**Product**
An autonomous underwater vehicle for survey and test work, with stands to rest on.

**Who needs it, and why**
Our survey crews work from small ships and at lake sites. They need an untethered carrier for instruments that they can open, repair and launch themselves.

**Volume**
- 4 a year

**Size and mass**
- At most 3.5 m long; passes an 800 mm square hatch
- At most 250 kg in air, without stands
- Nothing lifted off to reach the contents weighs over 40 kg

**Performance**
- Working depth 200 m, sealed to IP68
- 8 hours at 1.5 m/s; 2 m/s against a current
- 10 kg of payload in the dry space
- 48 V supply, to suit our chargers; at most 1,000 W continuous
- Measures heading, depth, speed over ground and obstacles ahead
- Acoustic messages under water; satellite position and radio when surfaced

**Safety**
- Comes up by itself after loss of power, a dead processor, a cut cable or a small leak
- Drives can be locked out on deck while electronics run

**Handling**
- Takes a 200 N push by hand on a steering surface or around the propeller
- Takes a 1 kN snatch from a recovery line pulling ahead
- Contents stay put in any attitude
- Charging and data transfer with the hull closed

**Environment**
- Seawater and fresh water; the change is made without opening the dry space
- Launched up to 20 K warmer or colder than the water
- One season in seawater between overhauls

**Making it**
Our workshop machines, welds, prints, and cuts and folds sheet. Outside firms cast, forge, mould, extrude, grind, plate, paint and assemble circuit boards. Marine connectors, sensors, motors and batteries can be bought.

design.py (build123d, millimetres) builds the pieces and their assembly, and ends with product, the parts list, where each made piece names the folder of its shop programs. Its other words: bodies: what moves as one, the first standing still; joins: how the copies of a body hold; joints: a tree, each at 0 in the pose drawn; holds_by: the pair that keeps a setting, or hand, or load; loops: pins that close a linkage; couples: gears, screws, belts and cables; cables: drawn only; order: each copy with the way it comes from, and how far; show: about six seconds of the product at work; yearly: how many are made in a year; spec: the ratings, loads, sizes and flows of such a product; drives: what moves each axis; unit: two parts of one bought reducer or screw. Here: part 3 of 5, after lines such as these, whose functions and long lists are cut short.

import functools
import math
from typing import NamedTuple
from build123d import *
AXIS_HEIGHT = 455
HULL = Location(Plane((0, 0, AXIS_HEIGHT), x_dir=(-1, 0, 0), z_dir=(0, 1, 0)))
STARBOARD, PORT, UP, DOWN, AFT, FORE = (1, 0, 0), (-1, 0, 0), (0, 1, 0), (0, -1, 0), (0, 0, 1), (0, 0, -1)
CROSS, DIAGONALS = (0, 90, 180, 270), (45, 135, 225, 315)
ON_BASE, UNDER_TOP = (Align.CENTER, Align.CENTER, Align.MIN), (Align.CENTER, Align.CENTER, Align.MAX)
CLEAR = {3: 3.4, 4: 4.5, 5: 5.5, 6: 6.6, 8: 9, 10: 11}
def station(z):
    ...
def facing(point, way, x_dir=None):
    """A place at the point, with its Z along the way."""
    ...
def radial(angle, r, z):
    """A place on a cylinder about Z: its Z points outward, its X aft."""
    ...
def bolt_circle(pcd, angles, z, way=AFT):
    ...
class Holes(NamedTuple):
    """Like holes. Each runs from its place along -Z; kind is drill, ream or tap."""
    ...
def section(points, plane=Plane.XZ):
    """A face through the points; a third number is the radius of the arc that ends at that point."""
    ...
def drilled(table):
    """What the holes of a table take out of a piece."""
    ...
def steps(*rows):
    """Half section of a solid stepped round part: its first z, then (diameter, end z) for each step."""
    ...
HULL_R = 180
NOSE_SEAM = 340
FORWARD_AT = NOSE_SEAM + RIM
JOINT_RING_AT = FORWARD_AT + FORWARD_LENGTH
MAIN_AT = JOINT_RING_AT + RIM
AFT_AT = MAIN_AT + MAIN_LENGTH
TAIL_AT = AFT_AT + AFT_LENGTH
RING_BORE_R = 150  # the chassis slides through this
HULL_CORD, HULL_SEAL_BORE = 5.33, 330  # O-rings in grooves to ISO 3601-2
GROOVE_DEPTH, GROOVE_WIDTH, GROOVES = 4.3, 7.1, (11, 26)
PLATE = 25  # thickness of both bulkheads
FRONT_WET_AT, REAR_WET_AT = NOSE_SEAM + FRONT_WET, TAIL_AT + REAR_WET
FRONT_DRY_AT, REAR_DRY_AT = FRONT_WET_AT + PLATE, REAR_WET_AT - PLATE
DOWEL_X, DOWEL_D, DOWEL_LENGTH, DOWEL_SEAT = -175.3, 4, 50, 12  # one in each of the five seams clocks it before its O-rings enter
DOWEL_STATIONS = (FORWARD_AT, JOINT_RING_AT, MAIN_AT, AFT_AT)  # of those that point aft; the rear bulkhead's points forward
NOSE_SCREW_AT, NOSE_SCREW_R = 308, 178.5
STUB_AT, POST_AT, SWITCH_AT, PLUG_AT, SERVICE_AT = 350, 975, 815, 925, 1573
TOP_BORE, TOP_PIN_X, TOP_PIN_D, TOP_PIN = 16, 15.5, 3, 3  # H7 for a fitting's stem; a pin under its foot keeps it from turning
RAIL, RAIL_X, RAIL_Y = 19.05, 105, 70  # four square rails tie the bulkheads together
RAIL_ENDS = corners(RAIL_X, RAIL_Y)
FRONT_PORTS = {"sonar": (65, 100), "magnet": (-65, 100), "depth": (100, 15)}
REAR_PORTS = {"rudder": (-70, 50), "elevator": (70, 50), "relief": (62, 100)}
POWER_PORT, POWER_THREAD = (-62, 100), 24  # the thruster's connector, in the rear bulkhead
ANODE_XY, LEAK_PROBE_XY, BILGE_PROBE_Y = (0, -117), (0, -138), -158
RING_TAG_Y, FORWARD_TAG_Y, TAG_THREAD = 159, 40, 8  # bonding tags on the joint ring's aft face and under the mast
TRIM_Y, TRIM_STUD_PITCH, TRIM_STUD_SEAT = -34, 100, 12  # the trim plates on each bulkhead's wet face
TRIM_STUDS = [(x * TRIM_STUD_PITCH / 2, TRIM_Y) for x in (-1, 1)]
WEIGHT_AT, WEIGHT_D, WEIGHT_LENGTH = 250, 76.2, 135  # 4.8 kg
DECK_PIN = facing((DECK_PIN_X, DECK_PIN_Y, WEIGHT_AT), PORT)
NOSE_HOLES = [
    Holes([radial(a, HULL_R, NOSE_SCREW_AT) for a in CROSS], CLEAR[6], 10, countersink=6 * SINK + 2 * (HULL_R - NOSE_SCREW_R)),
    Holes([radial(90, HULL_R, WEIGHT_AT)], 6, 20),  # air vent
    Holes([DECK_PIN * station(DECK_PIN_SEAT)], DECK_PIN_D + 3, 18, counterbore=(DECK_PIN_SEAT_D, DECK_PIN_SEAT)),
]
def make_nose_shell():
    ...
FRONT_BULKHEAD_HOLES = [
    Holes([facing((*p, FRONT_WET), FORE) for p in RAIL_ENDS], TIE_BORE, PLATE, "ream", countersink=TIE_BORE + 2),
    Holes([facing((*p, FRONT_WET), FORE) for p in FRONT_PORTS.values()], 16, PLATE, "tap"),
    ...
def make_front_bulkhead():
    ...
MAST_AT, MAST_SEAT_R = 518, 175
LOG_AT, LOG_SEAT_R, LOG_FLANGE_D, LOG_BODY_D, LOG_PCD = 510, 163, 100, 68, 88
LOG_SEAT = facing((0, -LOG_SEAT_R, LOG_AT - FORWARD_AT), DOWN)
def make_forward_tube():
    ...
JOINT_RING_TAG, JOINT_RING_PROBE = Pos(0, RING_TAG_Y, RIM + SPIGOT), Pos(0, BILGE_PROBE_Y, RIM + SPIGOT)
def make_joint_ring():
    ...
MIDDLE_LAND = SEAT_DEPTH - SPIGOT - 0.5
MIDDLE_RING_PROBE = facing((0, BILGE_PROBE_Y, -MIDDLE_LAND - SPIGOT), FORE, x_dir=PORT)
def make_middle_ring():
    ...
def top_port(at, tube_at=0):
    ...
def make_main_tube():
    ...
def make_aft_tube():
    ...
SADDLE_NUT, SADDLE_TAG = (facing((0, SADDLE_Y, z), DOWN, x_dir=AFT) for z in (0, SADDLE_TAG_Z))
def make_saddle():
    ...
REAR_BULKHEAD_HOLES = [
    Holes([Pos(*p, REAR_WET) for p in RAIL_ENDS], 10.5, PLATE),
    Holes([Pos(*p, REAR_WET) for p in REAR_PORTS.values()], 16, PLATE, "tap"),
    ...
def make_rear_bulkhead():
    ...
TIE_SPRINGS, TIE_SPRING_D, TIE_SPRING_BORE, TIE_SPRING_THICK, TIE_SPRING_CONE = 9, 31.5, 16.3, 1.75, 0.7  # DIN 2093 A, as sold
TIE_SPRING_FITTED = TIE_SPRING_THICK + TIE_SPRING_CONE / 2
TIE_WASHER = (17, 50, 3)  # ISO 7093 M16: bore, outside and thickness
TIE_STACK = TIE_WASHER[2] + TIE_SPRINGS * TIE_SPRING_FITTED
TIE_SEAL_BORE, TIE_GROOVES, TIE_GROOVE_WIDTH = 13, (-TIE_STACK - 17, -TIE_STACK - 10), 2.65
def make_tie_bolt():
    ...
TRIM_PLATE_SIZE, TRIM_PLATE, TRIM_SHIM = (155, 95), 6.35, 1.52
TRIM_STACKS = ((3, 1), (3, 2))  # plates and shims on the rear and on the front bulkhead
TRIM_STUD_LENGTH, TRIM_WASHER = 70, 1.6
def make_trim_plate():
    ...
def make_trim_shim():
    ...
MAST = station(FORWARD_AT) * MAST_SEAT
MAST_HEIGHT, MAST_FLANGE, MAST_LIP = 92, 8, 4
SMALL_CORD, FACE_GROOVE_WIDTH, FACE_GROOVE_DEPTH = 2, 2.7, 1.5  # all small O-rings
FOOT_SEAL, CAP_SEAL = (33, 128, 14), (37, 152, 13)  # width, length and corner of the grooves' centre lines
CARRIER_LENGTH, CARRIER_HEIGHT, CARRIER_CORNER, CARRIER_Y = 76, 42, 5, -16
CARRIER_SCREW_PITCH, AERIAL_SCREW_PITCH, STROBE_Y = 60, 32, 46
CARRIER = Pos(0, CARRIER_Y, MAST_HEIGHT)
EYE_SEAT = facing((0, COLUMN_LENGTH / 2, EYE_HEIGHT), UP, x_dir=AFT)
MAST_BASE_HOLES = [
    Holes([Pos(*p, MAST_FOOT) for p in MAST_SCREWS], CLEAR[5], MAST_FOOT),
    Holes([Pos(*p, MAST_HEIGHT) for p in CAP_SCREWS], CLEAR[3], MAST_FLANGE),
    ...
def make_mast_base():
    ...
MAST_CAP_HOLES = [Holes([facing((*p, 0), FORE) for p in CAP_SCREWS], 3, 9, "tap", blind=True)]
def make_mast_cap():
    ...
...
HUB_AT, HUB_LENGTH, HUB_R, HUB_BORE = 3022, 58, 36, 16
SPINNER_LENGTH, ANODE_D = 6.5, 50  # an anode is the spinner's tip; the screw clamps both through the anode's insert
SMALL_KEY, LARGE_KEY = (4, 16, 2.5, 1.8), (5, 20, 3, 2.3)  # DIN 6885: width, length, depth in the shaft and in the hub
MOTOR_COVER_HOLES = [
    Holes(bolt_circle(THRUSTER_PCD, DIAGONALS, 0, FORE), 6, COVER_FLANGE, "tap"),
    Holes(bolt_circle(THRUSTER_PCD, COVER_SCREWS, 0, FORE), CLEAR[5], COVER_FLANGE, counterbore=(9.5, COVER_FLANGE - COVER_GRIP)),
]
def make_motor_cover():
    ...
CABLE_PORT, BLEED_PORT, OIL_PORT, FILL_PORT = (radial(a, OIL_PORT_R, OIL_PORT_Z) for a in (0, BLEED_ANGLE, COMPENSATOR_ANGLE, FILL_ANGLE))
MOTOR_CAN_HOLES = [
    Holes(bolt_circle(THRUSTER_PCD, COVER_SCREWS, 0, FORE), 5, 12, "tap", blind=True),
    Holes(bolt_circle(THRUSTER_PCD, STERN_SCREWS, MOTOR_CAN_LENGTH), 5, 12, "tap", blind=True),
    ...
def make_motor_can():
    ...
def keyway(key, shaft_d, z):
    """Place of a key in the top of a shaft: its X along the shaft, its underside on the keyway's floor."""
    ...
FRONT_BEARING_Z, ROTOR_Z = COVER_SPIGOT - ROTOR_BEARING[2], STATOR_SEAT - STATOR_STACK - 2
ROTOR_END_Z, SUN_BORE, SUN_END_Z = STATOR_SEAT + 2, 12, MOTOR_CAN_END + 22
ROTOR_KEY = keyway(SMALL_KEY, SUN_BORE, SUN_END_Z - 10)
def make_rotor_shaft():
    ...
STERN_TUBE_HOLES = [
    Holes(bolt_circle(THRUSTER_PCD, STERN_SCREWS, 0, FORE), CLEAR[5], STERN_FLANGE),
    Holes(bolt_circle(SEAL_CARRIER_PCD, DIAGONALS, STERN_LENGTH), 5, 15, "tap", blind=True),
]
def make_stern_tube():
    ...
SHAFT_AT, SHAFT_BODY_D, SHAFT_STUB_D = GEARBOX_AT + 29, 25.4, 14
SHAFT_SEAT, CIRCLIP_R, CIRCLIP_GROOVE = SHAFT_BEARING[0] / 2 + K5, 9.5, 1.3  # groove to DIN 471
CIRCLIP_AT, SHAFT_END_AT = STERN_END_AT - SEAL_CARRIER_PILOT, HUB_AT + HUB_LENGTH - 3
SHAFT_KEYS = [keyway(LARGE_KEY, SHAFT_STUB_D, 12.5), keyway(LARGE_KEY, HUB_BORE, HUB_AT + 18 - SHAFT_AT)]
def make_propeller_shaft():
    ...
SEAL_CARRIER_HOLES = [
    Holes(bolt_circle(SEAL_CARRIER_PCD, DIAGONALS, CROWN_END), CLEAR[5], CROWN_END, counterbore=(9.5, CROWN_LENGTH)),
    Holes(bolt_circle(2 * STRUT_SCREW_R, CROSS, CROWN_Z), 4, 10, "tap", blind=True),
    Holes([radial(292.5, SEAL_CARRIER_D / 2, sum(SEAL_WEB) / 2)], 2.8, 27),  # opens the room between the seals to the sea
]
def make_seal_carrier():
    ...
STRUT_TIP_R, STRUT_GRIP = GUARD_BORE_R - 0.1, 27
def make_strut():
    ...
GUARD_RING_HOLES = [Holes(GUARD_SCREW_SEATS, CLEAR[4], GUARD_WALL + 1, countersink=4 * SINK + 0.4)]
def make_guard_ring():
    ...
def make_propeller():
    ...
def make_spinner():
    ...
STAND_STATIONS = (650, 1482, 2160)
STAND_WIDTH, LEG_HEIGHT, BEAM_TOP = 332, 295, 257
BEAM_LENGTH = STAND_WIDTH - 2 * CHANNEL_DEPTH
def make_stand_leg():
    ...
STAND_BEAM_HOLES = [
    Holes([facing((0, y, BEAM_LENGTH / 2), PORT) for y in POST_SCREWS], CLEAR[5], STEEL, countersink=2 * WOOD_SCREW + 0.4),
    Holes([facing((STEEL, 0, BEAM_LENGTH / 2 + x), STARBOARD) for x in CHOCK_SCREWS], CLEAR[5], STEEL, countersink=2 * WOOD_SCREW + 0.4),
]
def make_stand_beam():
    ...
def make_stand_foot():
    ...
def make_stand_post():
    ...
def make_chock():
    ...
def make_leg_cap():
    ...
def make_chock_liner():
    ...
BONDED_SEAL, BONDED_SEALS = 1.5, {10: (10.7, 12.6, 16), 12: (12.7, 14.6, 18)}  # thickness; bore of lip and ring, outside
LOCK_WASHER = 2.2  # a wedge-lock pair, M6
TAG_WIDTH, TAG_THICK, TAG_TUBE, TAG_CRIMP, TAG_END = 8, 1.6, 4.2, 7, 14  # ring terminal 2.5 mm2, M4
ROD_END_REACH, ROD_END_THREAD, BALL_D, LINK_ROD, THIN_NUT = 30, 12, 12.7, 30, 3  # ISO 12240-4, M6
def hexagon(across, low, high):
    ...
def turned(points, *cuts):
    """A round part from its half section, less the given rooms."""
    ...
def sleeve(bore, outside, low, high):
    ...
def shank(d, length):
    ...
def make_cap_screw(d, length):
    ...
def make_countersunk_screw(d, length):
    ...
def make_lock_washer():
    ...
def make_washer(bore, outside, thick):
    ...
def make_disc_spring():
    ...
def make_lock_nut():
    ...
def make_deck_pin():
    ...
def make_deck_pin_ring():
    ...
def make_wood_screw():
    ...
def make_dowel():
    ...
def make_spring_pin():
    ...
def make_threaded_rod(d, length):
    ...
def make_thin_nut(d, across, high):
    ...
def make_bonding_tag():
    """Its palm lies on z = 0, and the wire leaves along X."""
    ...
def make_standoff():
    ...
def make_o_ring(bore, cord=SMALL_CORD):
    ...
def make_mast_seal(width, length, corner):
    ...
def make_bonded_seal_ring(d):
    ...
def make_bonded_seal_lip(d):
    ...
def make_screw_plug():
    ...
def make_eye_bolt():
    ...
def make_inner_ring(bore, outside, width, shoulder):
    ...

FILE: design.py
@functools.cache
def make_outer_ring(bore, outside, width, shoulder):
    r = outside / 2
    return turned([(shoulder / 2 + 0.3, 0), (r - 0.3, 0), (r, 0.3), (r, width - 0.3), (r - 0.3, width), (shoulder / 2 + 0.3, width)])


@functools.cache
def make_lip_seal():
    r, rim_r, w = LIP_SEAL_BORE / 2, LIP_SEAL_D / 2 + 0.1, LIP_SEAL_WIDTH  # its rubber case is oversize
    case = [(rim_r - 0.5, 0), (rim_r, 0.7), (rim_r, w - 0.7), (rim_r - 0.5, w), (rim_r - 2, w), (rim_r - 2, 2)]
    return turned([*case, (r + 2.1, 2), (r + 1.8, 3), (r + 2.8, 4.6), (r + 2.1, w - 0.4), (r + 1.6, w - 0.4), (r, 5), (r + 1.4, 2), (r + 1.5, 0)])


@functools.cache
def make_circlip():
    with BuildPart() as ring:
        with BuildSketch():
            with Locations((0, 0.5)):
                Circle(CIRCLIP_R + 2.1)
            Rectangle(11.6, CIRCLIP_R + 4, align=(Align.CENTER, Align.MAX))
            Circle(CIRCLIP_R + 4, mode=Mode.INTERSECT)
            Circle(CIRCLIP_R, mode=Mode.SUBTRACT)
            Rectangle(3.6, 2 * CIRCLIP_R, align=(Align.CENTER, Align.MAX), mode=Mode.SUBTRACT)
            with Locations((-3.8, -10.9), (3.8, -10.9)):
                Circle(1, mode=Mode.SUBTRACT)
        extrude(amount=1.2)
    return ring.part


@functools.cache
def make_key(width, length, *depths):
    with BuildPart() as key:
        with BuildSketch():
            SlotOverall(length, width)
        extrude(amount=width)
        chamfer(key.edges().group_by(Axis.Z)[0] + key.edges().group_by(Axis.Z)[-1], 0.3)
    return key.part


@functools.cache
def make_bush(bore, outside, length, flange):
    r, low = outside / 2 + 0.025, BUSH_FLANGE - length  # oversize, for its press fit
    return turned([(bore / 2, low), (r - 0.45, low), (r, low + 0.8), (r, 0), (flange / 2, 0), (flange / 2, BUSH_FLANGE), (bore / 2 + 0.3, BUSH_FLANGE), (bore / 2, BUSH_FLANGE - 0.3)])


@functools.cache
def make_grommet():
    r, length = CLEAR[4] / 2 + 0.1, PLATE_FLANGE + 2 * PLATE_PILOT
    return turned([(1.4, -1), (3, -1), (3, 0), (r, 0), (r, length - 0.4), (r - 0.4, length), (1.4, length)])


@functools.cache
def make_rod_end_body():
    with BuildPart() as body:
        Cylinder(9, 6.75, rotation=(90, 0, 0))
        fillet(body.edges().filter_by(GeomType.CIRCLE), 1)
        with Locations(station(-ROD_END_REACH)):
            Cylinder(5, ROD_END_REACH - 7.7, align=ON_BASE)
            add(hexagon(11, 0, 5))
            Cylinder(3, ROD_END_THREAD, align=ON_BASE, mode=Mode.SUBTRACT)
        Sphere(BALL_D / 2 + 0.03, rotation=(90, 0, 0), mode=Mode.SUBTRACT)
    return body.part


@functools.cache
def make_rod_end_ball():
    with BuildPart() as ball:
        Sphere(BALL_D / 2, rotation=(90, 0, 0))
        Box(BALL_D + 1, BALL_WIDTH, BALL_D + 1, mode=Mode.INTERSECT)
        Cylinder(3, BALL_WIDTH, rotation=(90, 0, 0), mode=Mode.SUBTRACT)
    return ball.part


@functools.cache
def make_ball_spacer():
    return turned(sleeve(6.2, 8, 0, BALL_SPACER))



GEARMOTOR_GEAR, GEARMOTOR_LENGTH, GEARMOTOR_SHAFT, TERMINAL_X, TERMINAL = 50, 117, 22, 13.8, 6
GEARMOTOR_HOLES = Holes(bolt_circle(GEARMOTOR_PCD, DIAGONALS, 0), 4, 8)
ENCODER_RING, READER_THICK = 5, 3.5
LOOM_PLUG_SIZE, LOOM_PLUG_Y = (14, 8, 12), 13  # on the gear motor's back
STATOR_BORE, ROTOR_D, WINDING_D, HALL_BOARD = 63, 61.8, 80.6, 2.5
GEARBOX_HOLES = Holes(bolt_circle(GEARBOX_PCD, DIAGONALS, GEARBOX_FLANGE), CLEAR[5], GEARBOX_FLANGE)


@functools.cache
def make_fin_gearbox():
    journal = turned(steps(-GEARMOTOR_HOLES.depth, (GEARMOTOR_SHAFT_D + 0.2, PLATE_PILOT)))
    return turned(steps(-GEARMOTOR_GEAR, (42, 0), (GEARMOTOR_PILOT_D, PLATE_PILOT)), journal, drilled([GEARMOTOR_HOLES]))


@functools.cache
def make_fin_motor():
    with BuildPart() as motor:
        revolve(section(steps(-GEARMOTOR_LENGTH - 2, (13.4, -GEARMOTOR_LENGTH), (41.8, -GEARMOTOR_GEAR))), Axis.Z)
        with Locations(*[(x * TERMINAL_X, 0, -GEARMOTOR_LENGTH) for x in (-1, 1)]):
            Box(0.5, 3.8, TERMINAL, align=UNDER_TOP)
    return motor.part


@functools.cache
def make_fin_motor_shaft():
    with BuildPart() as shaft:
        revolve(section(steps(-GEARMOTOR_HOLES.depth, (GEARMOTOR_SHAFT_D, GEARMOTOR_SHAFT))), Axis.Z)
        chamfer(shaft.edges().sort_by(Axis.Z)[-1], 0.4)
        with Locations(keyway(GEARMOTOR_KEY, GEARMOTOR_SHAFT_D, GEARMOTOR_SHAFT - 1 - GEARMOTOR_KEY[1] / 2)):
            add(make_key(*GEARMOTOR_KEY))
    return shaft.part


@functools.cache
def make_loom_plug():
    with BuildPart() as plug:
        Box(*LOOM_PLUG_SIZE, align=ON_BASE)
    return plug.part


@functools.cache
def make_encoder_ring():
    return turned(sleeve(ENCODER_BORE, 25, -ENCODER_RING, 0))


@functools.cache
def make_encoder_reader():
    return turned(sleeve(ENCODER_BORE + 1, 44, 0, READER_THICK), drilled([Holes(bolt_circle(READER_SCREW_PCD, DIAGONALS[::2], READER_THICK), CLEAR[3], READER_THICK)]))


@functools.cache
def make_stator():
    r, bore, coil = STATOR_R, STATOR_BORE / 2, WINDING_D / 2
    low, high = -STATOR_STACK - WINDING - HALL_BOARD, WINDING
    return turned([(bore, -STATOR_STACK), (bore + 0.5, low), (coil, low), (coil, -STATOR_STACK), (r, -STATOR_STACK), (r, 0), (coil, 0), (coil, high - 1.5), (coil - 1.5, high), (bore + 2, high), (bore, 0)])


@functools.cache
def make_rotor():
    return turned(sleeve(ROTOR_BORE, ROTOR_D, ROTOR_Z, ROTOR_END_Z))


def keyed_sleeve(points, bore, key):
    with BuildPart() as hub:
        revolve(section(points), Axis.Z)
        Cylinder(bore / 2, 3 * GEARBOX_LENGTH, mode=Mode.SUBTRACT)
        Box(key[0], bore / 2 + key[3], 3 * GEARBOX_LENGTH, align=(Align.CENTER, Align.MIN, Align.CENTER), mode=Mode.SUBTRACT)
    return hub.part


@functools.cache
def make_gearbox_case():
    return turned(steps(0, (80, GEARBOX_FLANGE), (60, GEARBOX_LENGTH)), turned(steps(0, (24.1, 6), (48.1, 40), (30.1, GEARBOX_LENGTH))), drilled([GEARBOX_HOLES]))


@functools.cache
def make_gearbox_input():
    return keyed_sleeve(steps(1, (24, 6.1), (28, 27)), SUN_BORE, SMALL_KEY)


@functools.cache
def make_gearbox_output():
    return keyed_sleeve(steps(27.5, (48, 39.9), (30, GEARBOX_LENGTH + 1)), SHAFT_STUB_D, LARGE_KEY)


# ---------------------------------------------------------------- bought fittings, sensors and electrics
# A port fitting seats on z = 0, on an O-ring round its M16 x 1.5 stem.

PORT_SEAL_BORE, SHORT_STEM, LONG_STEM = 18, 12, PLATE + 5
PORT_NUT, BARREL_D, BARREL_END, WET_PLUG_END, PENETRATOR_END = 10, 14, 22, 50, 22
POWER_SEAL_BORE, POWER_BODY_D, POWER_NUT, POWER_BARREL_D, POWER_BARREL_END, POWER_PLUG_END = 26, 38, 14, 30, 34, 75
EXTENSION = 65  # it brings an oil valve's tip as near the skin as lets the cone slide over it
TOP_STEM_LENGTH, TOP_LAND, TOP_SEAL_Z, TOP_FLATS = 27, 12, -5.5, 34  # a top fitting's stem has a second O-ring, and a thread for its back nut
POST_D, POST_FOOT, POST_SHOULDER, POST_TOP, POST_TIP_D = 38, 16, 76, 92, 20
KNOB_D, KNOB_FOOT, KNOB_TOP, KNOB_SPINDLE, KNOB_STEP = 70, 7, 20, 8, 45  # the main switch: off, safe and run, a step apart
SERVICE_D, SERVICE_FOOT, SERVICE_TOP = 42, 6, 21
SERVICE_BARREL_D, SERVICE_BARREL_END = 24, 15  # the cap screws onto this
STUB_D, STUB_LENGTH, STUB_STEM = 19, 27, 18
AERIAL_SIZE, AERIAL_GRIP, STROBE_D, STROBE_HEIGHT = (26, 100, 20), 15, 22, 48
LOG_FLANGE, LOG_GRIP, LOG_BODY, LOG_SEAL_BORE = 10, 5.5, 60, 72
LOG_BODY_SEAL_BORE, LOG_BODY_SEAL_Z = 65, -6  # a second seal, in the bore
SONAR_D, SONAR_LENGTH, SONAR_TAIL = 90, 75, 24
ANODE_HEIGHT, ANODE_GRIP, PROBE_D, PROBE_THICK, PROBE_REACH = 16, 9, 14, 6, 9
YOKE_ANODE_D, YOKE_ANODE_HEIGHT, YOKE_ANODE_GRIP = 30, 11, 6
SONAR_HOLES = Holes([Pos(p) for p in SONAR_SCREWS], 6, 12)
MAGNET_HOLES = Holes([Pos(0, 0)], 8, 16)
BATTERY_PLUGS = {"power": (-23, -55), "link in": (23, 55), "link out": (23, -55)}
CARD_PITCH, CARDS = STANDOFF + BOARD_THICK, 3
CARD_PLUGS = {"supply": (-32, -10), "bus": (20, -22), "trunk": (13, 25), "modem": (-10, 25), "service": (-32, 25), "packs": (32, 25), "fix": (32, -5)}


def face_groove(bore):
    return turned(sleeve(bore, bore + 2 * FACE_GROOVE_WIDTH, 0, FACE_GROOVE_DEPTH))


def port_fitting(stem, *rows):
    with BuildPart() as fitting:
        revolve(section(steps(-stem, (16, 0), (26, 3), (20, PORT_NUT), *rows)), Axis.Z)
        add(hexagon(22, 3, PORT_NUT))
        add(face_groove(PORT_SEAL_BORE), mode=Mode.SUBTRACT)
    return fitting.part


def top_fitting(foot, *rows):
    """It drops into a plain bore, with its pin in the socket beside it, and a back nut draws it down on its O-ring."""
    land, groove = TOP_BORE - 0.04, FACE_GROOVE_WIDTH / 2
    stem_rows = [(TOP_BORE, -TOP_LAND), (land, TOP_SEAL_Z - groove), (TIE_SEAL_BORE, TOP_SEAL_Z + groove), (land, 0)]
    with BuildPart() as fitting:
        revolve(section(steps(-TOP_STEM_LENGTH, *stem_rows, (POST_D, foot), *rows)), Axis.Z)
        with BuildSketch():
            Circle(POST_D)
            RegularPolygon(TOP_FLATS / 2, 6, major_radius=False, mode=Mode.SUBTRACT)
        extrude(amount=foot, mode=Mode.SUBTRACT)
        with Locations((TOP_PIN_X, 0)):
            Cylinder(TOP_PIN_D / 2, TOP_PIN, align=UNDER_TOP)
        add(face_groove(PORT_SEAL_BORE), mode=Mode.SUBTRACT)
    return fitting.part


def rounded_head(d, low, high, edge):
    return [(0, low), (d / 2, low), (d / 2, high - edge), (d / 2 - edge, high, -edge)]


@functools.cache
def make_bulkhead_connector():
    return port_fitting(LONG_STEM, (BARREL_D, BARREL_END))


@functools.cache
def make_wet_plug():
    return turned([(0, BARREL_END), (BARREL_D / 2, BARREL_END), (BARREL_D / 2, PORT_NUT + 2), (10, PORT_NUT + 2), (10, 32), (7.5, 32), (6, WET_PLUG_END), (0, WET_PLUG_END)])


@functools.cache
def make_power_connector():
    with BuildPart() as connector:
        revolve(section(steps(-LONG_STEM, (POWER_THREAD, 0), (POWER_BODY_D, 4), (POWER_BARREL_D, POWER_BARREL_END))), Axis.Z)
        add(hexagon(32, 4, POWER_NUT))
        add(face_groove(POWER_SEAL_BORE), mode=Mode.SUBTRACT)
    return connector.part


@functools.cache
def make_power_plug():
    r, bore, mouth = POWER_BODY_D / 2, POWER_BARREL_D / 2, POWER_NUT + 2
    return turned([(0, POWER_BARREL_END), (bore, POWER_BARREL_END), (bore, mouth), (r, mouth), (r, 46), (bore, 46), (8, POWER_PLUG_END), (0, POWER_PLUG_END)])


@functools.cache
def make_penetrator():
    return port_fitting(SHORT_STEM, (16, PENETRATOR_END))


@functools.cache
def make_depth_sensor():
    return port_fitting(LONG_STEM, (19, 34), (8, 37))


@functools.cache
def make_relief_valve():
    return port_fitting(LONG_STEM, (19, 24))


@functools.cache
def make_oil_compensator():
    return port_fitting(SHORT_STEM, (66, 16), (60, 62), (66, 68), (6, 96))


@functools.cache
def make_port_extension():
    with BuildPart() as extension:
        add(port_fitting(SHORT_STEM, (18, EXTENSION - 20), (26, EXTENSION)))
        revolve(section(steps(-SHORT_STEM, (8, EXTENSION - SHORT_STEM - 3), (16, EXTENSION))), Axis.Z, mode=Mode.SUBTRACT)
    return extension.part


@functools.cache
def make_oil_valve():
    return port_fitting(SHORT_STEM, (14, 32), (10, 44))


@functools.cache
def make_transducer_stem():
    return top_fitting(POST_FOOT)


@functools.cache
def make_transducer_head():
    return turned([*rounded_head(POST_D, POST_FOOT, POST_SHOULDER, 6), *rounded_head(POST_TIP_D, POST_SHOULDER, POST_TOP, 4)[1:], (0, POST_TOP)])


@functools.cache
def make_main_switch():
    with BuildPart() as switch:
        add(top_fitting(KNOB_FOOT))
        with Locations(station(-KNOB_SPINDLE)):
            Cylinder(KNOB_SPINDLE / 2 + 0.025, KNOB_SPINDLE + KNOB_FOOT, align=ON_BASE, mode=Mode.SUBTRACT)
    return switch.part

@functools.cache
def make_switch_knob():
    with BuildPart() as knob:
        revolve(section([(0, 1 - KNOB_SPINDLE), (KNOB_SPINDLE / 2, 1 - KNOB_SPINDLE), (KNOB_SPINDLE / 2, KNOB_FOOT), *rounded_head(KNOB_D, KNOB_FOOT, KNOB_TOP, 4)[1:], (0, KNOB_TOP)]), Axis.Z)
        with BuildSketch(Plane.XY.offset(KNOB_TOP)):
            with Locations((0, KNOB_D / 4)):
                SlotOverall(KNOB_D / 3, 3, rotation=90)  # its pointer
        extrude(amount=-1, mode=Mode.SUBTRACT)
    return knob.part


@functools.cache
def make_service_socket():
    return top_fitting(SERVICE_FOOT, (SERVICE_BARREL_D, SERVICE_BARREL_END))


@functools.cache
def make_service_cap():
    return turned([*rounded_head(SERVICE_D, SERVICE_FOOT, SERVICE_TOP, 9), (0, SERVICE_TOP)], turned(steps(SERVICE_FOOT, (SERVICE_BARREL_D, SERVICE_BARREL_END + 1))))


@functools.cache
def make_pinger():
    return turned([*shank(12, STUB_STEM), (6, 0), *rounded_head(STUB_D, 0, STUB_LENGTH, 6)[1:], (0, STUB_LENGTH)])


@functools.cache
def make_strobe():
    return turned([*shank(12, SHORT_STEM), (6, 0), *rounded_head(STROBE_D, 0, STROBE_HEIGHT, 9)[1:], (0, STROBE_HEIGHT)])


AERIAL_HOLES = Holes([Pos(0, y * AERIAL_SCREW_PITCH / 2, AERIAL_SIZE[2]) for y in (-1, 1)], CLEAR[4], AERIAL_SIZE[2], counterbore=(7.5, AERIAL_SIZE[2] - AERIAL_GRIP))


@functools.cache
def make_aerial():
    with BuildPart() as aerial:
        with BuildSketch():
            RectangleRounded(*AERIAL_SIZE[:2], 10)
        extrude(amount=AERIAL_SIZE[2])
        fillet(aerial.edges().group_by(Axis.Z)[-1], 6)
        add(drilled([AERIAL_HOLES]), mode=Mode.SUBTRACT)
    return aerial.part


LOG_HOLES = Holes(bolt_circle(LOG_PCD, DIAGONALS, LOG_FLANGE), CLEAR[4], LOG_FLANGE, counterbore=(7.5, LOG_FLANGE - LOG_GRIP))


@functools.cache
def make_doppler_log():
    beams = Holes(bolt_circle(42, CROSS, LOG_FLANGE), 26, 1.5)
    body = [(LOG_BODY_D, LOG_BODY_SEAL_Z - FACE_GROOVE_WIDTH / 2), (LOG_BODY_SEAL_BORE, LOG_BODY_SEAL_Z + FACE_GROOVE_WIDTH / 2), (LOG_BODY_D, 0)]
    return turned(steps(-LOG_BODY - PLUG_HEIGHT, (10, -LOG_BODY), *body, (LOG_FLANGE_D, LOG_FLANGE)), face_groove(LOG_SEAL_BORE), drilled([LOG_HOLES, beams]))


@functools.cache
def make_sonar():
    r = SONAR_D / 2
    return turned([(0, -SONAR_LENGTH), (r - 20, -SONAR_LENGTH), (r, 20 - SONAR_LENGTH, -20), (r, 0), (7, 0), (7, SONAR_TAIL), (0, SONAR_TAIL)], drilled([SONAR_HOLES]))


@functools.cache
def make_holding_magnet():
    return turned(steps(-MAGNET_HEIGHT, (MAGNET_D, 0)), drilled([MAGNET_HOLES]))


@functools.cache
def make_anode(d=ANODE_D, height=ANODE_HEIGHT, screw=6, grip=ANODE_GRIP):
    return turned([(CLEAR[screw] / 2, 0), (d / 2, 0), (d / 2 - 3, height), (screw, height), (screw, grip), (CLEAR[screw] / 2, grip)])


@functools.cache
def make_leak_probe():
    with BuildPart() as probe:
        revolve(section(sleeve(CLEAR[4], PROBE_D, 0, PROBE_THICK)), Axis.Z)
        with Locations(*[facing((x, -PROBE_REACH, PROBE_THICK - 2), UP) for x in (-3, 3)]):
            Cylinder(0.75, PROBE_REACH - PROBE_D / 2 + 2, align=ON_BASE)  # its electrodes reach down into the bilge
    return probe.part


@functools.cache
def make_battery():
    with BuildPart() as battery:
        Box(BATTERY_WIDTH, BATTERY_LENGTH, BATTERY_HEIGHT, align=ON_BASE)
        fillet(battery.edges().filter_by(Axis.Z), 8)
        with Locations(station(BATTERY_HEIGHT)):
            Box(BATTERY_WIDTH, STRAP_WIDTH + 0.5, STRAP_RECESS, align=UNDER_TOP, mode=Mode.SUBTRACT)
            with Locations(*BATTERY_PLUGS.values()):
                Box(9, 16, PLUG_HEIGHT, align=ON_BASE)
    return battery.part


def make_unit(unit):
    width, length, height = unit.size
    with BuildPart() as case:
        Box(width, length, height, align=ON_BASE)
        fillet(case.edges().filter_by(Axis.Z), 4)
        with BuildSketch():
            RectangleRounded(width, length + 24, 4)
            with Locations(*unit.feet):
                Circle(CLEAR[4] / 2, mode=Mode.SUBTRACT)
        extrude(amount=UNIT_FOOT)
        with Locations(*[(*p, height) for p in unit.plugs.values()]):
            Cylinder(6, PLUG_HEIGHT, align=ON_BASE)
    return case.part


@functools.cache
def make_computer_card():
    with BuildPart() as card:
        add(bare_board(CARD_SIZE, CARD_HOLES))
        with Locations((0, -40, BOARD_THICK)):
            Box(66, 10, 11, align=ON_BASE)  # the bus
        with Locations((0, 0, BOARD_THICK)):
            with GridLocations(5, 0, 7, 1):
                Box(2.5, 30, 9, align=ON_BASE)  # heat sink
            with Locations(*CARD_PLUGS.values()):
                Box(12, 8, PLUG_HEIGHT, align=ON_BASE)
    return card.part


# ---------------------------------------------------------------- where the pieces stand


def hull(z):
    return HULL * station(z)


def seats(origin, holes, lift=0):
    """Places of the screws in like holes, lifted from each hole's mouth to the head's seat."""
    return [origin * place * station(lift) for place in holes.places]


def point(place):
    return [round(v, 3) for v in place.position]


def way(place, direction=AFT):
    """A direction of the place, as the floor sees it; its own Z unless told."""
    return [round(v, 4) for v in (place * Pos(direction)).position - place.position]


FLIP = Rot(180, 0, 0)
SEAL_LIFT = FACE_GROOVE_DEPTH / 2
STANDS = [Pos(0, y, 0) for y in STAND_STATIONS]
SIDES = [Rot(0, 0, 0), Rot(0, 0, 180)]
STAND_SIDES = [stand * side * Pos(STAND_WIDTH / 2, 0) for stand in STANDS for side in SIDES]
BEAMS = [stand * facing((-BEAM_LENGTH / 2, 0, BEAM_TOP), STARBOARD, x_dir=FORE) for stand in STANDS]

SPIGOTS = [(TAIL_AT, -1), (AFT_AT + MIDDLE_LAND, 1), (AFT_AT - MIDDLE_LAND, -1), (MAIN_AT, 1), (JOINT_RING_AT, -1), (FORWARD_AT, 1)]
HULL_SEALS = [hull(shoulder + sense * (z + GROOVE_WIDTH / 2)) for shoulder, sense in SPIGOTS for z in GROOVES]
DOWELS = [*[Pos(DOWEL_X, 0, z - DOWEL_SEAT) for z in DOWEL_STATIONS], facing((DOWEL_X, 0, TAIL_AT + DOWEL_SEAT), FORE)]
RAIL_SEATS, TIE_SEATS = seats(hull(TAIL_AT), REAR_BULKHEAD_HOLES[0]), seats(hull(NOSE_SEAM), FRONT_BULKHEAD_HOLES[0])
TIE_BOLTS = [seat * station(TIE_STACK) for seat in TIE_SEATS]
TIE_DISCS = [seat * station(TIE_WASHER[2] + (k + k % 2) * TIE_SPRING_FITTED) * Rot(180 * (k % 2), 0, 0) for seat in TIE_SEATS for k in range(TIE_SPRINGS)]
WET_FACES = [hull(REAR_WET_AT), HULL * facing((0, 0, FRONT_WET_AT), FORE, x_dir=PORT)]
TRIM_PLATES = [face * Pos(0, TRIM_Y, k * TRIM_PLATE) for face, (plates, _) in zip(WET_FACES, TRIM_STACKS) for k in range(plates)]
TRIM_SHIMS = [face * Pos(0, TRIM_Y, plates * TRIM_PLATE + k * TRIM_SHIM) for face, (plates, shims) in zip(WET_FACES, TRIM_STACKS) for k in range(shims)]
TRIM_WASHERS = [face * Pos(*p, plates * TRIM_PLATE + shims * TRIM_SHIM) for face, (plates, shims) in zip(WET_FACES, TRIM_STACKS) for p in TRIM_STUDS]
FRONT_SEATS = {name: HULL * facing((*p, FRONT_WET_AT), FORE) for name, p in FRONT_PORTS.items()}
REAR_SEATS = {name: HULL * Pos(*p, REAR_WET_AT) for name, p in REAR_PORTS.items()}
CONNECTORS = [REAR_SEATS[name] for name in FIN_PAIRS] + [FRONT_SEATS[name] for name in ("sonar", "magnet")]
POWER_SEAT = HULL * Pos(*POWER_PORT, REAR_WET_AT)
ANODES = [*[face * Pos(ANODE_XY) for face in WET_FACES], HULL * facing((*WEB_ANODE_XY, WEB_AT), FORE), hull(HUB_AT + HUB_LENGTH + SPINNER_LENGTH)]
PROBES = [Pos(0, BILGE_PROBE_Y, RUNNER_STATIONS[1] + DISC_THICK / 2), Pos(*LEAK_PROBE_XY, FRONT_DRY_AT), station(JOINT_RING_AT) * JOINT_RING_PROBE, station(AFT_AT) * MIDDLE_RING_PROBE]
SWITCH, POST, SERVICE, VACUUM_PORT = (HULL * top_port(at) for at in (SWITCH_AT, POST_AT, SERVICE_AT, PLUG_AT))
TOP_SEATS, SADDLES = [SWITCH, POST, SERVICE], [hull(at) for at in (SWITCH_AT, POST_AT, SERVICE_AT)]
HULL_TAGS = [
    facing((0, RING_BORE_R - 0.05, MAST_AT - FORWARD_TAG_Y), DOWN, x_dir=FORE), station(JOINT_RING_AT) * JOINT_RING_TAG, station(SWITCH_AT) * SADDLE_TAG, station(SERVICE_AT) * SADDLE_TAG,
]
RAIL_TAGS = [facing((side * RAIL_X, RAIL_Y + RAIL / 2, BOND_STATIONS[k]), UP, x_dir=lead_way) for side, k, lead_way in ((-1, 0, FORE), (1, 1, FORE), (-1, 1, AFT), (1, 2, AFT))]
PINGER, LOG, MAST_PLACE = HULL * radial(270, HULL_R, STUB_AT), hull(FORWARD_AT) * LOG_SEAT, HULL * MAST
AERIAL = MAST_PLACE * CARRIER * station(CARRIER_HEIGHT)
STROBE = MAST_PLACE * Pos(0, STROBE_Y, MAST_HEIGHT)
BRACKET = hull(FRONT_WET_AT)
MAGNET = HULL * facing((0, SHELF_Y - CHUTE_ROOF, WEIGHT_AT), UP)

RAILS = [HULL * Pos(*p, RAIL_AT) for p in RAIL_ENDS]
DISC_SCREWS = [seat for at in DISC_STATIONS for seat in seats(hull(at), CHASSIS_DISC_HOLES[0], RAIL)]
RUNNER_SCREWS = [seat for at in RUNNER_STATIONS for seat in seats(hull(at), RUNNER_HOLES[0], RAIL)]
TRIM_WEIGHTS = [HULL * facing((0, RAIL_BOTTOM, at), UP) for at in TRIM_STATIONS]
BATTERIES = [facing((0, BATTERY_FLOOR, at), UP) for at in BATTERY_STATIONS]
CARD_POSTS = BOARD_POSTS[-len(CARD_HOLES):]
STANDOFFS = BOARD_POSTS + [post * station(k * CARD_PITCH) for k in range(1, CARDS) for post in CARD_POSTS]
BOARD_SCREWS = [post * station(CARD_PITCH) for post in BOARD_POSTS[: -len(CARD_HOLES)]] + [post * station(CARDS * CARD_PITCH) for post in CARD_POSTS]

PAIRS = [HULL * turn for turn in FIN_PAIRS.values()]
STOCKS = [pair * radial(a, 0, STOCK_AT) for pair in PAIRS for a in (90, 270)]
HOUSINGS = [stock * station(DISC_SEAT_R) for stock in STOCKS]
FINS = [stock * station(FIN_ROOT_R) for stock in STOCKS]
YOKE_ANODES = [pair * YOKE * yoke_anode_seat(bow).places[0] for pair, bow in zip(PAIRS, YOKE_BOWS)]
FIN_SEATS = [place * facing((0, 0, z), UP) for place in FINS for z in FIN_PINS]
ACTUATORS = [pair * Pos(*ACTUATOR_XY, WEB_AT) for pair in PAIRS]
GEARMOTORS = [actuator * facing((0, 0, GEARMOTOR_Z), FORE) for actuator in ACTUATORS]
TILLER_BALL, CRANK_BALL = (0, -LINK_LINE, LINK_AT), (-LINK, -LINK_LINE, LINK_AT)
ROD_ENDS = [pair * end for pair in PAIRS for end in (facing(TILLER_BALL, STARBOARD, x_dir=FORE), facing(CRANK_BALL, PORT, x_dir=UP))]
BALL_BOLTS = [pair * end for pair in PAIRS for end in (facing(TILLER_BALL, UP), facing(CRANK_BALL, FORE))]

MOTOR, STERN, GEARBOX, SHAFT, SEAL_CARRIER = (hull(z) for z in (MOTOR_CAN_AT, STERN_TUBE_AT, GEARBOX_AT, SHAFT_AT, STERN_END_AT))
ROTOR_BEARINGS = [MOTOR * station(z) for z in (FRONT_BEARING_Z, MOTOR_WALL)]
SHAFT_BEARINGS = [hull(z) for z in (STEADY_BEARING_AT, THRUST_BEARINGS_AT, THRUST_BEARINGS_AT + SHAFT_BEARING[2])]
STRUTS = [hull(STRUT_AT) * Rot(0, 0, a) for a in CROSS]
PENETRATORS = [actuator * station(CAN_END) for actuator in ACTUATORS] + [MOTOR * CABLE_PORT]
EXTENSIONS = [MOTOR * FILL_PORT, MOTOR * BLEED_PORT]
OIL_VALVES = [place * station(EXTENSION) for place in EXTENSIONS]
SPINNER_SEAT = ANODES[-1] * station(ANODE_GRIP)
PORT_SEATS = [*CONNECTORS, REAR_SEATS["relief"], FRONT_SEATS["depth"], *PENETRATORS, MOTOR * OIL_PORT, *EXTENSIONS, *OIL_VALVES, *TOP_SEATS]

if __name__ == "__main__":
    assembly = Compound(children=[
        hull(0) * make_nose_shell(),  # Nose shell-1
        hull(NOSE_SEAM) * make_front_bulkhead(),  # Front bulkhead-1
        hull(FORWARD_AT) * make_forward_tube(),  # Forward tube-1
        hull(JOINT_RING_AT) * make_joint_ring(),  # Joint ring-1
        hull(MAIN_AT) * make_main_tube(),  # Main tube-1
        hull(AFT_AT) * make_middle_ring(),  # Middle ring-1
        hull(AFT_AT) * make_aft_tube(),  # Aft tube-1
        hull(TAIL_AT) * make_rear_bulkhead(),  # Rear bulkhead-1
        hull(CONE_AT) * make_tail_cone(),  # Tail cone-1
        *[place * make_o_ring(HULL_SEAL_BORE, HULL_CORD) for place in HULL_SEALS],  # Hull seal
        *[HULL * place * make_dowel() for place in DOWELS],  # Hull dowel
        *[seat * make_bonded_seal_ring(10) for seat in RAIL_SEATS],  # Rail seal ring
        *[seat * make_bonded_seal_lip(10) for seat in RAIL_SEATS],  # Rail seal lip
        *[seat * station(BONDED_SEAL) * make_cap_screw(10, 45) for seat in RAIL_SEATS],  # Rail screw
        *[seat * make_washer(*TIE_WASHER) for seat in TIE_SEATS],  # Tie washer
        *[place * make_disc_spring() for place in TIE_DISCS],  # Disc spring
        *[place * make_tie_bolt() for place in TIE_BOLTS],  # Tie bolt
        *[place * station(z + TIE_GROOVE_WIDTH / 2) * make_o_ring(TIE_SEAL_BORE) for place in TIE_BOLTS for z in TIE_GROOVES],  # Tie seal
        *[face * Pos(*p, TRIM_STUD_LENGTH - TRIM_STUD_SEAT) * make_threaded_rod(8, TRIM_STUD_LENGTH) for face in WET_FACES for p in TRIM_STUDS],  # Trim stud
        *[place * make_trim_plate() for place in TRIM_PLATES],  # Trim plate
        *[place * make_trim_shim() for place in TRIM_SHIMS],  # Trim shim
        *[place * make_washer(8.4, 16, TRIM_WASHER) for place in TRIM_WASHERS],  # Trim washer
        *[place * station(TRIM_WASHER) * make_lock_nut() for place in TRIM_WASHERS],  # Trim nut
        *[seat * make_countersunk_screw(6, 16) for seat in seats(HULL, NOSE_HOLES[0], NOSE_SCREW_R - HULL_R)],  # Nose screw
        *[seat * make_countersunk_screw(8, 25) for seat in seats(hull(FRAME_AT), FRAME_WALL_HOLES[0], -0.3)],  # Tail screw
        *[seat * make_countersunk_screw(6, 16) for seat in seats(hull(CONE_AT), CONE_HOLES[0], -0.3)],  # Cone screw
        *[seat * station(SEAL_LIFT) * make_o_ring(PORT_SEAL_BORE) for seat in PORT_SEATS],  # Port seal
        *[seat * make_bulkhead_connector() for seat in CONNECTORS],  # Bulkhead connector
        *[seat * make_wet_plug() for seat in CONNECTORS],  # Wet plug
        POWER_SEAT * station(SEAL_LIFT) * make_o_ring(POWER_SEAL_BORE),  # Power seal-1
        POWER_SEAT * make_power_connector(),  # Power connector-1
        POWER_SEAT * make_power_plug(),  # Power plug-1
        REAR_SEATS["relief"] * make_relief_valve(),  # Relief valve-1
        FRONT_SEATS["depth"] * make_depth_sensor(),  # Depth sensor-1
        *[seat * make_anode() for seat in ANODES],  # Anode
        *[seat * station(ANODE_GRIP) * make_cap_screw(6, 20) for seat in ANODES[:-1]],  # Anode screw
        *[HULL * place * make_leak_probe() for place in PROBES],  # Leak probe
        *[HULL * place * station(PROBE_THICK) * make_cap_screw(4, 12) for place in PROBES],  # Probe screw
        SWITCH * make_main_switch(),  # Main switch-1
        SWITCH * make_switch_knob(),  # Switch knob-1
        POST * make_transducer_stem(),  # Transducer stem-1
        POST * make_transducer_head(),  # Transducer head-1
        SERVICE * make_service_socket(),  # Service socket-1
        SERVICE * make_service_cap(),  # Service cap-1
        *[seat * station(TOP_SEAL_Z) * make_o_ring(TIE_SEAL_BORE) for seat in TOP_SEATS],  # Stem seal
        *[place * make_saddle() for place in SADDLES],  # Saddle
        *[place * SADDLE_NUT * make_thin_nut(TOP_BORE, 24, 8) for place in SADDLES],  # Back nut
        *[HULL * place * make_bonding_tag() for place in HULL_TAGS + RAIL_TAGS],  # Bonding tag
        *[HULL * place * station(TAG_THICK) * make_cap_screw(4, 8) for place in HULL_TAGS + RAIL_TAGS],  # Bonding screw
        VACUUM_PORT * make_bonded_seal_ring(12),  # Plug seal ring-1
        VACUUM_PORT * make_bonded_seal_lip(12),  # Plug seal lip-1
        VACUUM_PORT * station(BONDED_SEAL) * make_screw_plug(),  # Vacuum plug-1
        PINGER * make_pinger(),  # Pinger-1
        LOG * make_doppler_log(),  # Doppler log-1
        LOG * station(SEAL_LIFT) * make_o_ring(LOG_SEAL_BORE),  # Log seal-1
        LOG * station(LOG_BODY_SEAL_Z) * make_o_ring(LOG_BODY_SEAL_BORE),  # Log body seal-1
        *[seat * make_cap_screw(4, 12) for seat in seats(LOG, LOG_HOLES, LOG_GRIP - LOG_FLANGE)],  # Log screw
        MAST_PLACE * make_mast_base(),  # Mast base-1
        MAST_PLACE * station(MAST_HEIGHT) * make_mast_cap(),  # Mast cap-1
        MAST_PLACE * station(SEAL_LIFT) * make_mast_seal(*FOOT_SEAL),  # Mast foot seal-1
        MAST_PLACE * station(MAST_HEIGHT - SEAL_LIFT) * make_mast_seal(*CAP_SEAL),  # Mast cap seal-1
        *[seat * make_cap_screw(5, 16) for seat in seats(MAST_PLACE, MAST_BASE_HOLES[0])],  # Mast screw
        *[seat * make_cap_screw(3, 16) for seat in seats(MAST_PLACE * station(MAST_HEIGHT), MAST_CAP_HOLES[0], MAST_FLANGE)],  # Mast cap screw
        MAST_PLACE * CARRIER * make_aerial_carrier(),  # Aerial carrier-1
        *[seat * make_cap_screw(4, 16) for seat in seats(MAST_PLACE * CARRIER, AERIAL_CARRIER_HOLES[0], CARRIER_GRIP - CARRIER_HEIGHT)],  # Carrier screw
        AERIAL * make_aerial(),  # Aerial-1
        *[seat * make_cap_screw(4, 25) for seat in seats(AERIAL, AERIAL_HOLES, AERIAL_GRIP - AERIAL_SIZE[2])],  # Aerial screw
        STROBE * make_strobe(),  # Strobe-1
        MAST_PLACE * EYE_SEAT * make_eye_bolt(),  # Eye bolt-1
        BRACKET * make_nose_bracket(),  # Nose bracket-1
        *[seat * make_cap_screw(6, 16) for seat in seats(BRACKET, NOSE_BRACKET_HOLES[0])],  # Bracket screw
        BRACKET * SONAR_SEAT * station(-BRACKET_THICK) * make_sonar(),  # Sonar-1
        *[seat * make_cap_screw(6, 16) for seat in seats(BRACKET, NOSE_BRACKET_HOLES[1])],  # Sonar screw
        MAGNET * make_weight_chute(),  # Weight chute-1
        MAGNET * make_holding_magnet(),  # Holding magnet-1
        BRACKET * MAGNET_SCREW_SEAT * make_cap_screw(8, 20),  # Magnet screw-1
        MAGNET * station(-MAGNET_HEIGHT) * FLIP * make_drop_weight(),  # Drop weight-1
        HULL * DECK_PIN * make_deck_pin(),  # Deck pin-1
        HULL * DECK_PIN * make_deck_pin_ring(),  # Deck pin ring-1
        *[place * make_lower_rail() for place in RAILS[:2]],  # Lower rail
        *[place * make_upper_rail() for place in RAILS[2:]],  # Upper rail
        *[hull(at) * make_chassis_disc() for at in DISC_STATIONS],  # Chassis disc
        *[seat * make_cap_screw(5, 35) for seat in DISC_SCREWS],  # Disc screw
        *[hull(at) * make_runner() for at in RUNNER_STATIONS],  # Runner
        *[seat * make_cap_screw(5, 35) for seat in RUNNER_SCREWS],  # Runner screw
        HULL * deck_place(FORWARD_DECK_SPAN) * make_forward_deck(),  # Forward deck-1
        HULL * deck_place(AFT_DECK_SPAN) * make_aft_deck(),  # Aft deck-1
        *[HULL * seat * make_cap_screw(5, 16) for seat in rail_screws(FORWARD_DECK_SCREWS + AFT_DECK_SCREWS, DECK_TOP)],  # Deck screw
        *[place * make_trim_weight() for place in TRIM_WEIGHTS],  # Trim weight
        *[seat * make_cap_screw(5, 50) for place in TRIM_WEIGHTS for seat in seats(place, TRIM_WEIGHT_HOLES[0])],  # Trim screw
        hull(TRAY_AT) * make_battery_tray(),  # Battery tray-1
        *[HULL * place * make_battery() for place in BATTERIES],  # Battery
        *[HULL * place * station(BATTERY_HEIGHT - STRAP_RECESS - PAD_SQUEEZE) * make_strap_pad() for place in BATTERIES],  # Strap pad
        *[hull(at) * make_battery_strap() for at in BATTERY_STATIONS],  # Battery strap
        *[HULL * seat * make_cap_screw(5, 16) for seat in rail_screws(BATTERY_STATIONS, STRAP_FOOT + SHEET)],  # Strap screw
        HULL * INERTIAL_UNIT.place * make_unit(INERTIAL_UNIT),  # Inertial unit-1
        HULL * SENSOR_HUB.place * make_unit(SENSOR_HUB),  # Sensor hub-1
        HULL * CONTACTOR.place * make_unit(CONTACTOR),  # Contactor-1
        HULL * CONVERTER.place * make_unit(CONVERTER),  # Converter-1
        HULL * THRUSTER_DRIVER.place * make_unit(THRUSTER_DRIVER),  # Thruster driver-1
        HULL * MODEM.place * make_unit(MODEM),  # Modem-1
        HULL * BACKUP_BATTERY.place * make_unit(BACKUP_BATTERY),  # Backup battery-1

        HULL * LOCATOR.place * make_unit(LOCATOR),  # Locator-1
        *[HULL * seat * station(UNIT_FOOT) * make_cap_screw(4, 8) for seat in unit_screws(FORWARD_UNITS + AFT_UNITS)],  # Unit screw
        *[HULL * post * make_standoff() for post in STANDOFFS],  # Standoff
        HULL * POWER_BOARD * station(STANDOFF) * make_power_board(),  # Power board-1
        HULL * CONTROL_BOARD * station(STANDOFF) * make_control_board(),  # Control board-1
        *[HULL * COMPUTER * station(STANDOFF + k * CARD_PITCH) * make_computer_card() for k in range(CARDS)],  # Computer card
        *[HULL * seat * make_cap_screw(3, 6) for seat in BOARD_SCREWS],  # Board screw
        hull(FRAME_AT) * make_tail_frame(),  # Tail frame-1
        *[place * make_stock_housing() for place in HOUSINGS],  # Stock housing
        *[seat * make_cap_screw(5, 16) for place in HOUSINGS for seat in seats(place, STOCK_HOUSING_HOLES[0], DISC_GRIP - DISC_THICKNESS)],  # Housing screw
        *[place * end * make_bush(*STOCK_BUSH) for place in HOUSINGS for end in (station(DISC_THICKNESS), station(-HOUSING_BOSS) * FLIP)],  # Stock bush
        *[stock * station(STOCK_INNER_R) * make_fin_stock() for stock in STOCKS],  # Fin stock
        *[place * make_fin() for place in FINS],  # Fin
        *[seat * make_spring_pin() for seat in FIN_SEATS],  # Fin pin
        PAIRS[0] * YOKE * make_rudder_yoke(),  # Rudder yoke-1
        PAIRS[1] * YOKE * make_elevator_yoke(),  # Elevator yoke-1
        *[seat * make_cap_screw(5, 16) for pair in PAIRS for seat in seats(pair * YOKE, YOKE_HOLES[1])],  # Yoke screw
        *[seat * make_anode(YOKE_ANODE_D, YOKE_ANODE_HEIGHT, 5, YOKE_ANODE_GRIP) for seat in YOKE_ANODES],  # Yoke anode
        *[seat * station(YOKE_ANODE_GRIP) * make_cap_screw(5, 16) for seat in YOKE_ANODES],  # Yoke anode screw
        *[place * make_rod_end_body() for place in ROD_ENDS],  # Rod end
        *[place * make_rod_end_ball() for place in ROD_ENDS],  # Rod end ball
        *[place * station((LINK_ROD - LINK) / 2) * make_threaded_rod(6, LINK_ROD) for place in ROD_ENDS[::2]],  # Link rod
        *[place * station(-ROD_END_REACH - THIN_NUT) * make_thin_nut(6, 10, THIN_NUT) for place in ROD_ENDS],  # Link nut
        *[place * station(-BALL_WIDTH / 2 - BALL_SPACER) * make_ball_spacer() for place in BALL_BOLTS],  # Ball spacer
        *[place * station(BALL_WIDTH / 2) * make_lock_washer() for place in BALL_BOLTS],  # Rod end washer
        *[place * station(BALL_WIDTH / 2 + LOCK_WASHER) * make_cap_screw(6, 25) for place in BALL_BOLTS],  # Rod end screw
        *[place * make_actuator_can() for place in ACTUATORS],  # Actuator can
        *[place * make_actuator_plate() for place in ACTUATORS],  # Actuator plate
        *[place * make_actuator_nose() for place in ACTUATORS],  # Actuator nose
        *[place * station(z) * make_o_ring(ACTUATOR_BORE) for place in ACTUATORS for z in (PLATE_Z - SEAL_LIFT, SEAL_LIFT - CAN_FLANGE)],  # Actuator seal
        *[place * station(z + SHAFT_GROOVE_WIDTH / 2) * make_o_ring(SPINDLE_D) for place in ACTUATORS for z in SHAFT_GROOVES],  # Output seal
        *[place * station(ACTUATOR_TIP) * FLIP * make_bush(*OUTPUT_BUSH) for place in ACTUATORS],  # Output bush
        *[seat * make_cap_screw(4, 20) for place in ACTUATORS for seat in seats(place, ACTUATOR_CAN_HOLES[1], PLATE_FLANGE + NOSE_FLANGE)],  # Can screw
        *[seat * make_cap_screw(5, 30) for place in ACTUATORS for seat in seats(place, ACTUATOR_CAN_HOLES[0], PLATE_FLANGE + NOSE_FLANGE)],  # Actuator screw
        *[place * make_fin_gearbox() for place in GEARMOTORS],  # Fin gearbox
        *[place * make_fin_motor() for place in GEARMOTORS],  # Fin motor
        *[place * make_fin_motor_shaft() for place in GEARMOTORS],  # Fin motor shaft
        *[place * Pos(0, LOOM_PLUG_Y, GEARMOTOR_Z + GEARMOTOR_LENGTH) * make_loom_plug() for place in ACTUATORS],  # Loom plug
        *[seat * make_cap_screw(4, 16) for place in GEARMOTORS for seat in seats(place, GEARMOTOR_HOLES, PLATE_FLANGE + 2 * PLATE_PILOT)],  # Fin motor screw
        *[place * make_output_shaft() for place in ACTUATORS],  # Output shaft
        *[place * station(SOCKET_FROM) * make_encoder_ring() for place in ACTUATORS],  # Encoder ring
        *[place * station(NOSE_FLOOR) * make_encoder_reader() for place in ACTUATORS],  # Encoder reader
        *[place * Pos(0, WIRE_HOLE_R, PLATE_Z - PLATE_PILOT) * make_grommet() for place in ACTUATORS],  # Grommet
        *[seat * make_cap_screw(3, 8) for place in ACTUATORS for seat in seats(place, ACTUATOR_NOSE_HOLES[2], READER_THICK)],  # Reader screw
        *[place * station(CRANK_Z) * make_crank() for place in ACTUATORS],  # Crank
        *[seat * make_spring_pin() for place in ACTUATORS for seat in seats(place * station(CRANK_Z), CRANK_HOLES[2], -CRANK_HUB_R)],  # Crank pin
        *[seat * make_cap_screw(6, 8) for place in ACTUATORS for seat in seats(place, ACTUATOR_NOSE_HOLES[3])],  # Stop screw
        *[place * make_penetrator() for place in PENETRATORS],  # Penetrator
        hull(COVER_AT) * make_motor_cover(),  # Motor cover-1
        MOTOR * make_motor_can(),  # Motor can-1
        *[place * station(SEAL_LIFT) * make_o_ring(2 * MOTOR_BORE_R) for place in (MOTOR, STERN)],  # Motor seal
        *[seat * make_cap_screw(5, 16) for seat in seats(hull(COVER_AT), MOTOR_COVER_HOLES[1], COVER_GRIP - COVER_FLANGE)],  # Cover screw
        *[seat * make_cap_screw(6, 20) for seat in seats(hull(COVER_AT), MOTOR_COVER_HOLES[0], WEB)],  # Thruster screw
        MOTOR * OIL_PORT * make_oil_compensator(),  # Oil compensator-1
        *[place * make_port_extension() for place in EXTENSIONS],  # Port extension
        OIL_VALVES[0] * make_oil_valve(),  # Fill valve-1
        OIL_VALVES[1] * make_oil_valve(),  # Bleed valve-1
        MOTOR * station(STATOR_SEAT) * make_stator(),  # Thruster stator-1
        MOTOR * make_rotor(),  # Thruster rotor-1
        MOTOR * make_rotor_shaft(),  # Rotor shaft-1
        MOTOR * ROTOR_KEY * make_key(*SMALL_KEY),  # Rotor key-1
        *[place * make_inner_ring(*ROTOR_BEARING) for place in ROTOR_BEARINGS],  # Rotor bearing inner
        *[place * make_outer_ring(*ROTOR_BEARING) for place in ROTOR_BEARINGS],  # Rotor bearing outer
        GEARBOX * make_gearbox_case(),  # Gearbox case-1
        GEARBOX * make_gearbox_input(),  # Gearbox input-1
        GEARBOX * make_gearbox_output(),  # Gearbox output-1
        *[seat * make_cap_screw(5, 20) for seat in seats(GEARBOX, GEARBOX_HOLES)],  # Gearbox screw
        STERN * make_stern_tube(),  # Stern tube-1
        *[seat * make_cap_screw(5, 20) for seat in seats(MOTOR, MOTOR_CAN_HOLES[1], STERN_FLANGE)],  # Stern screw
        SHAFT * make_propeller_shaft(),  # Propeller shaft-1
        *[SHAFT * key * make_key(*LARGE_KEY) for key in SHAFT_KEYS],  # Shaft key
        *[place * make_inner_ring(*SHAFT_BEARING) for place in SHAFT_BEARINGS],  # Shaft bearing inner
        *[place * make_outer_ring(*SHAFT_BEARING) for place in SHAFT_BEARINGS],  # Shaft bearing outer
        hull(CIRCLIP_AT) * make_circlip(),  # Circlip-1
        SEAL_CARRIER * make_seal_carrier(),  # Seal carrier-1
        SEAL_CARRIER * station(-SEAL_LIFT) * make_o_ring(SHAFT_BEARING[1]),  # Stern seal-1
        *[SEAL_CARRIER * place * make_lip_seal() for place in (station(SEAL_WEB[0]) * FLIP, station(SEAL_WEB[1]))],  # Lip seal
        *[seat * make_cap_screw(5, 35) for seat in seats(STERN, STERN_TUBE_HOLES[1], CROWN_Z)],  # Seal carrier screw
        *[place * make_strut() for place in STRUTS],  # Strut
        *[seat * make_cap_screw(4, 35) for seat in seats(SEAL_CARRIER, SEAL_CARRIER_HOLES[1], STRUT_GRIP)],  # Strut screw
        hull(GUARD_AT) * make_guard_ring(),  # Guard ring-1
        *[seat * make_countersunk_screw(4, 16) for seat in seats(hull(GUARD_AT), GUARD_RING_HOLES[0], -0.2)],  # Guard screw
        hull(HUB_AT) * make_propeller(),  # Propeller-1
        hull(HUB_AT + HUB_LENGTH) * make_spinner(),  # Spinner-1
        SPINNER_SEAT * make_lock_washer(),  # Spinner washer-1
        SPINNER_SEAT * station(LOCK_WASHER) * make_cap_screw(6, 30),  # Spinner screw-1
        *[side * SIDES[1] * make_stand_leg() for side in STAND_SIDES],  # Stand leg
        *[side * make_stand_foot() for side in STAND_SIDES],  # Stand foot
        *[place * make_stand_beam() for place in BEAMS],  # Stand beam
        *[stand * make_stand_post() for stand in STANDS],  # Stand post
        *[stand * station(BEAM_TOP) * make_chock() for stand in STANDS],  # Chock
        *[side * station(LEG_HEIGHT) * make_leg_cap() for side in STAND_SIDES],  # Leg cap
        *[stand * station(AXIS_HEIGHT) * make_chock_liner() for stand in STANDS],  # Chock liner
        *[seat * make_wood_screw() for place in BEAMS for holes in STAND_BEAM_HOLES for seat in seats(place, holes, -0.2)],  # Stand screw
    ])


# Inside the hull the leads are tied to the rails, with a plug and some slack at each fitting; they are drawn taut and untied
BEND = 3.05  # radius of a cable's bends, in its diameters
BOARD_PLUG = 8
THRUSTER_LOOP_AT, FIN_LOOP_AT = 2590, 2770  # loops that let the tail be drawn back far enough to reach its plugs
RED, GREY, GREEN = "red rubber", "grey rubber", "green rubber"


def spot(place, *local):
    return tuple((place * Pos(*local)).position)


def lead(d, *corners_, finish="black rubber"):
    """A cable through corners in the hull's frame, with a round bend at each."""
    points = [Vector(p) for p in corners_]
    ways = [(b - a).normalized() for a, b in zip(points, points[1:])]
    through = [(points[0], ways[0])]
    for corner, before, after in zip(points[1:], ways, ways[1:]):
        reach = BEND * d * math.tan(math.radians(before.get_angle(after)) / 2)
        through += [(corner - before * reach, before), (corner + after * reach, after)]
    through.append((points[-1], ways[-1]))
    return {"d": d, "finish": finish, "through": [["hull", point(HULL * Pos(p)), way(HULL, w)] for p, w in through]}


def across(a, b, height, *via):
    """Corners of a cable that leaves one plug upright, runs level, and meets another."""
    return [a, (a[0], height, a[2]), *[(x, height, z) for x, z in via], (b[0], height, b[2]), b]
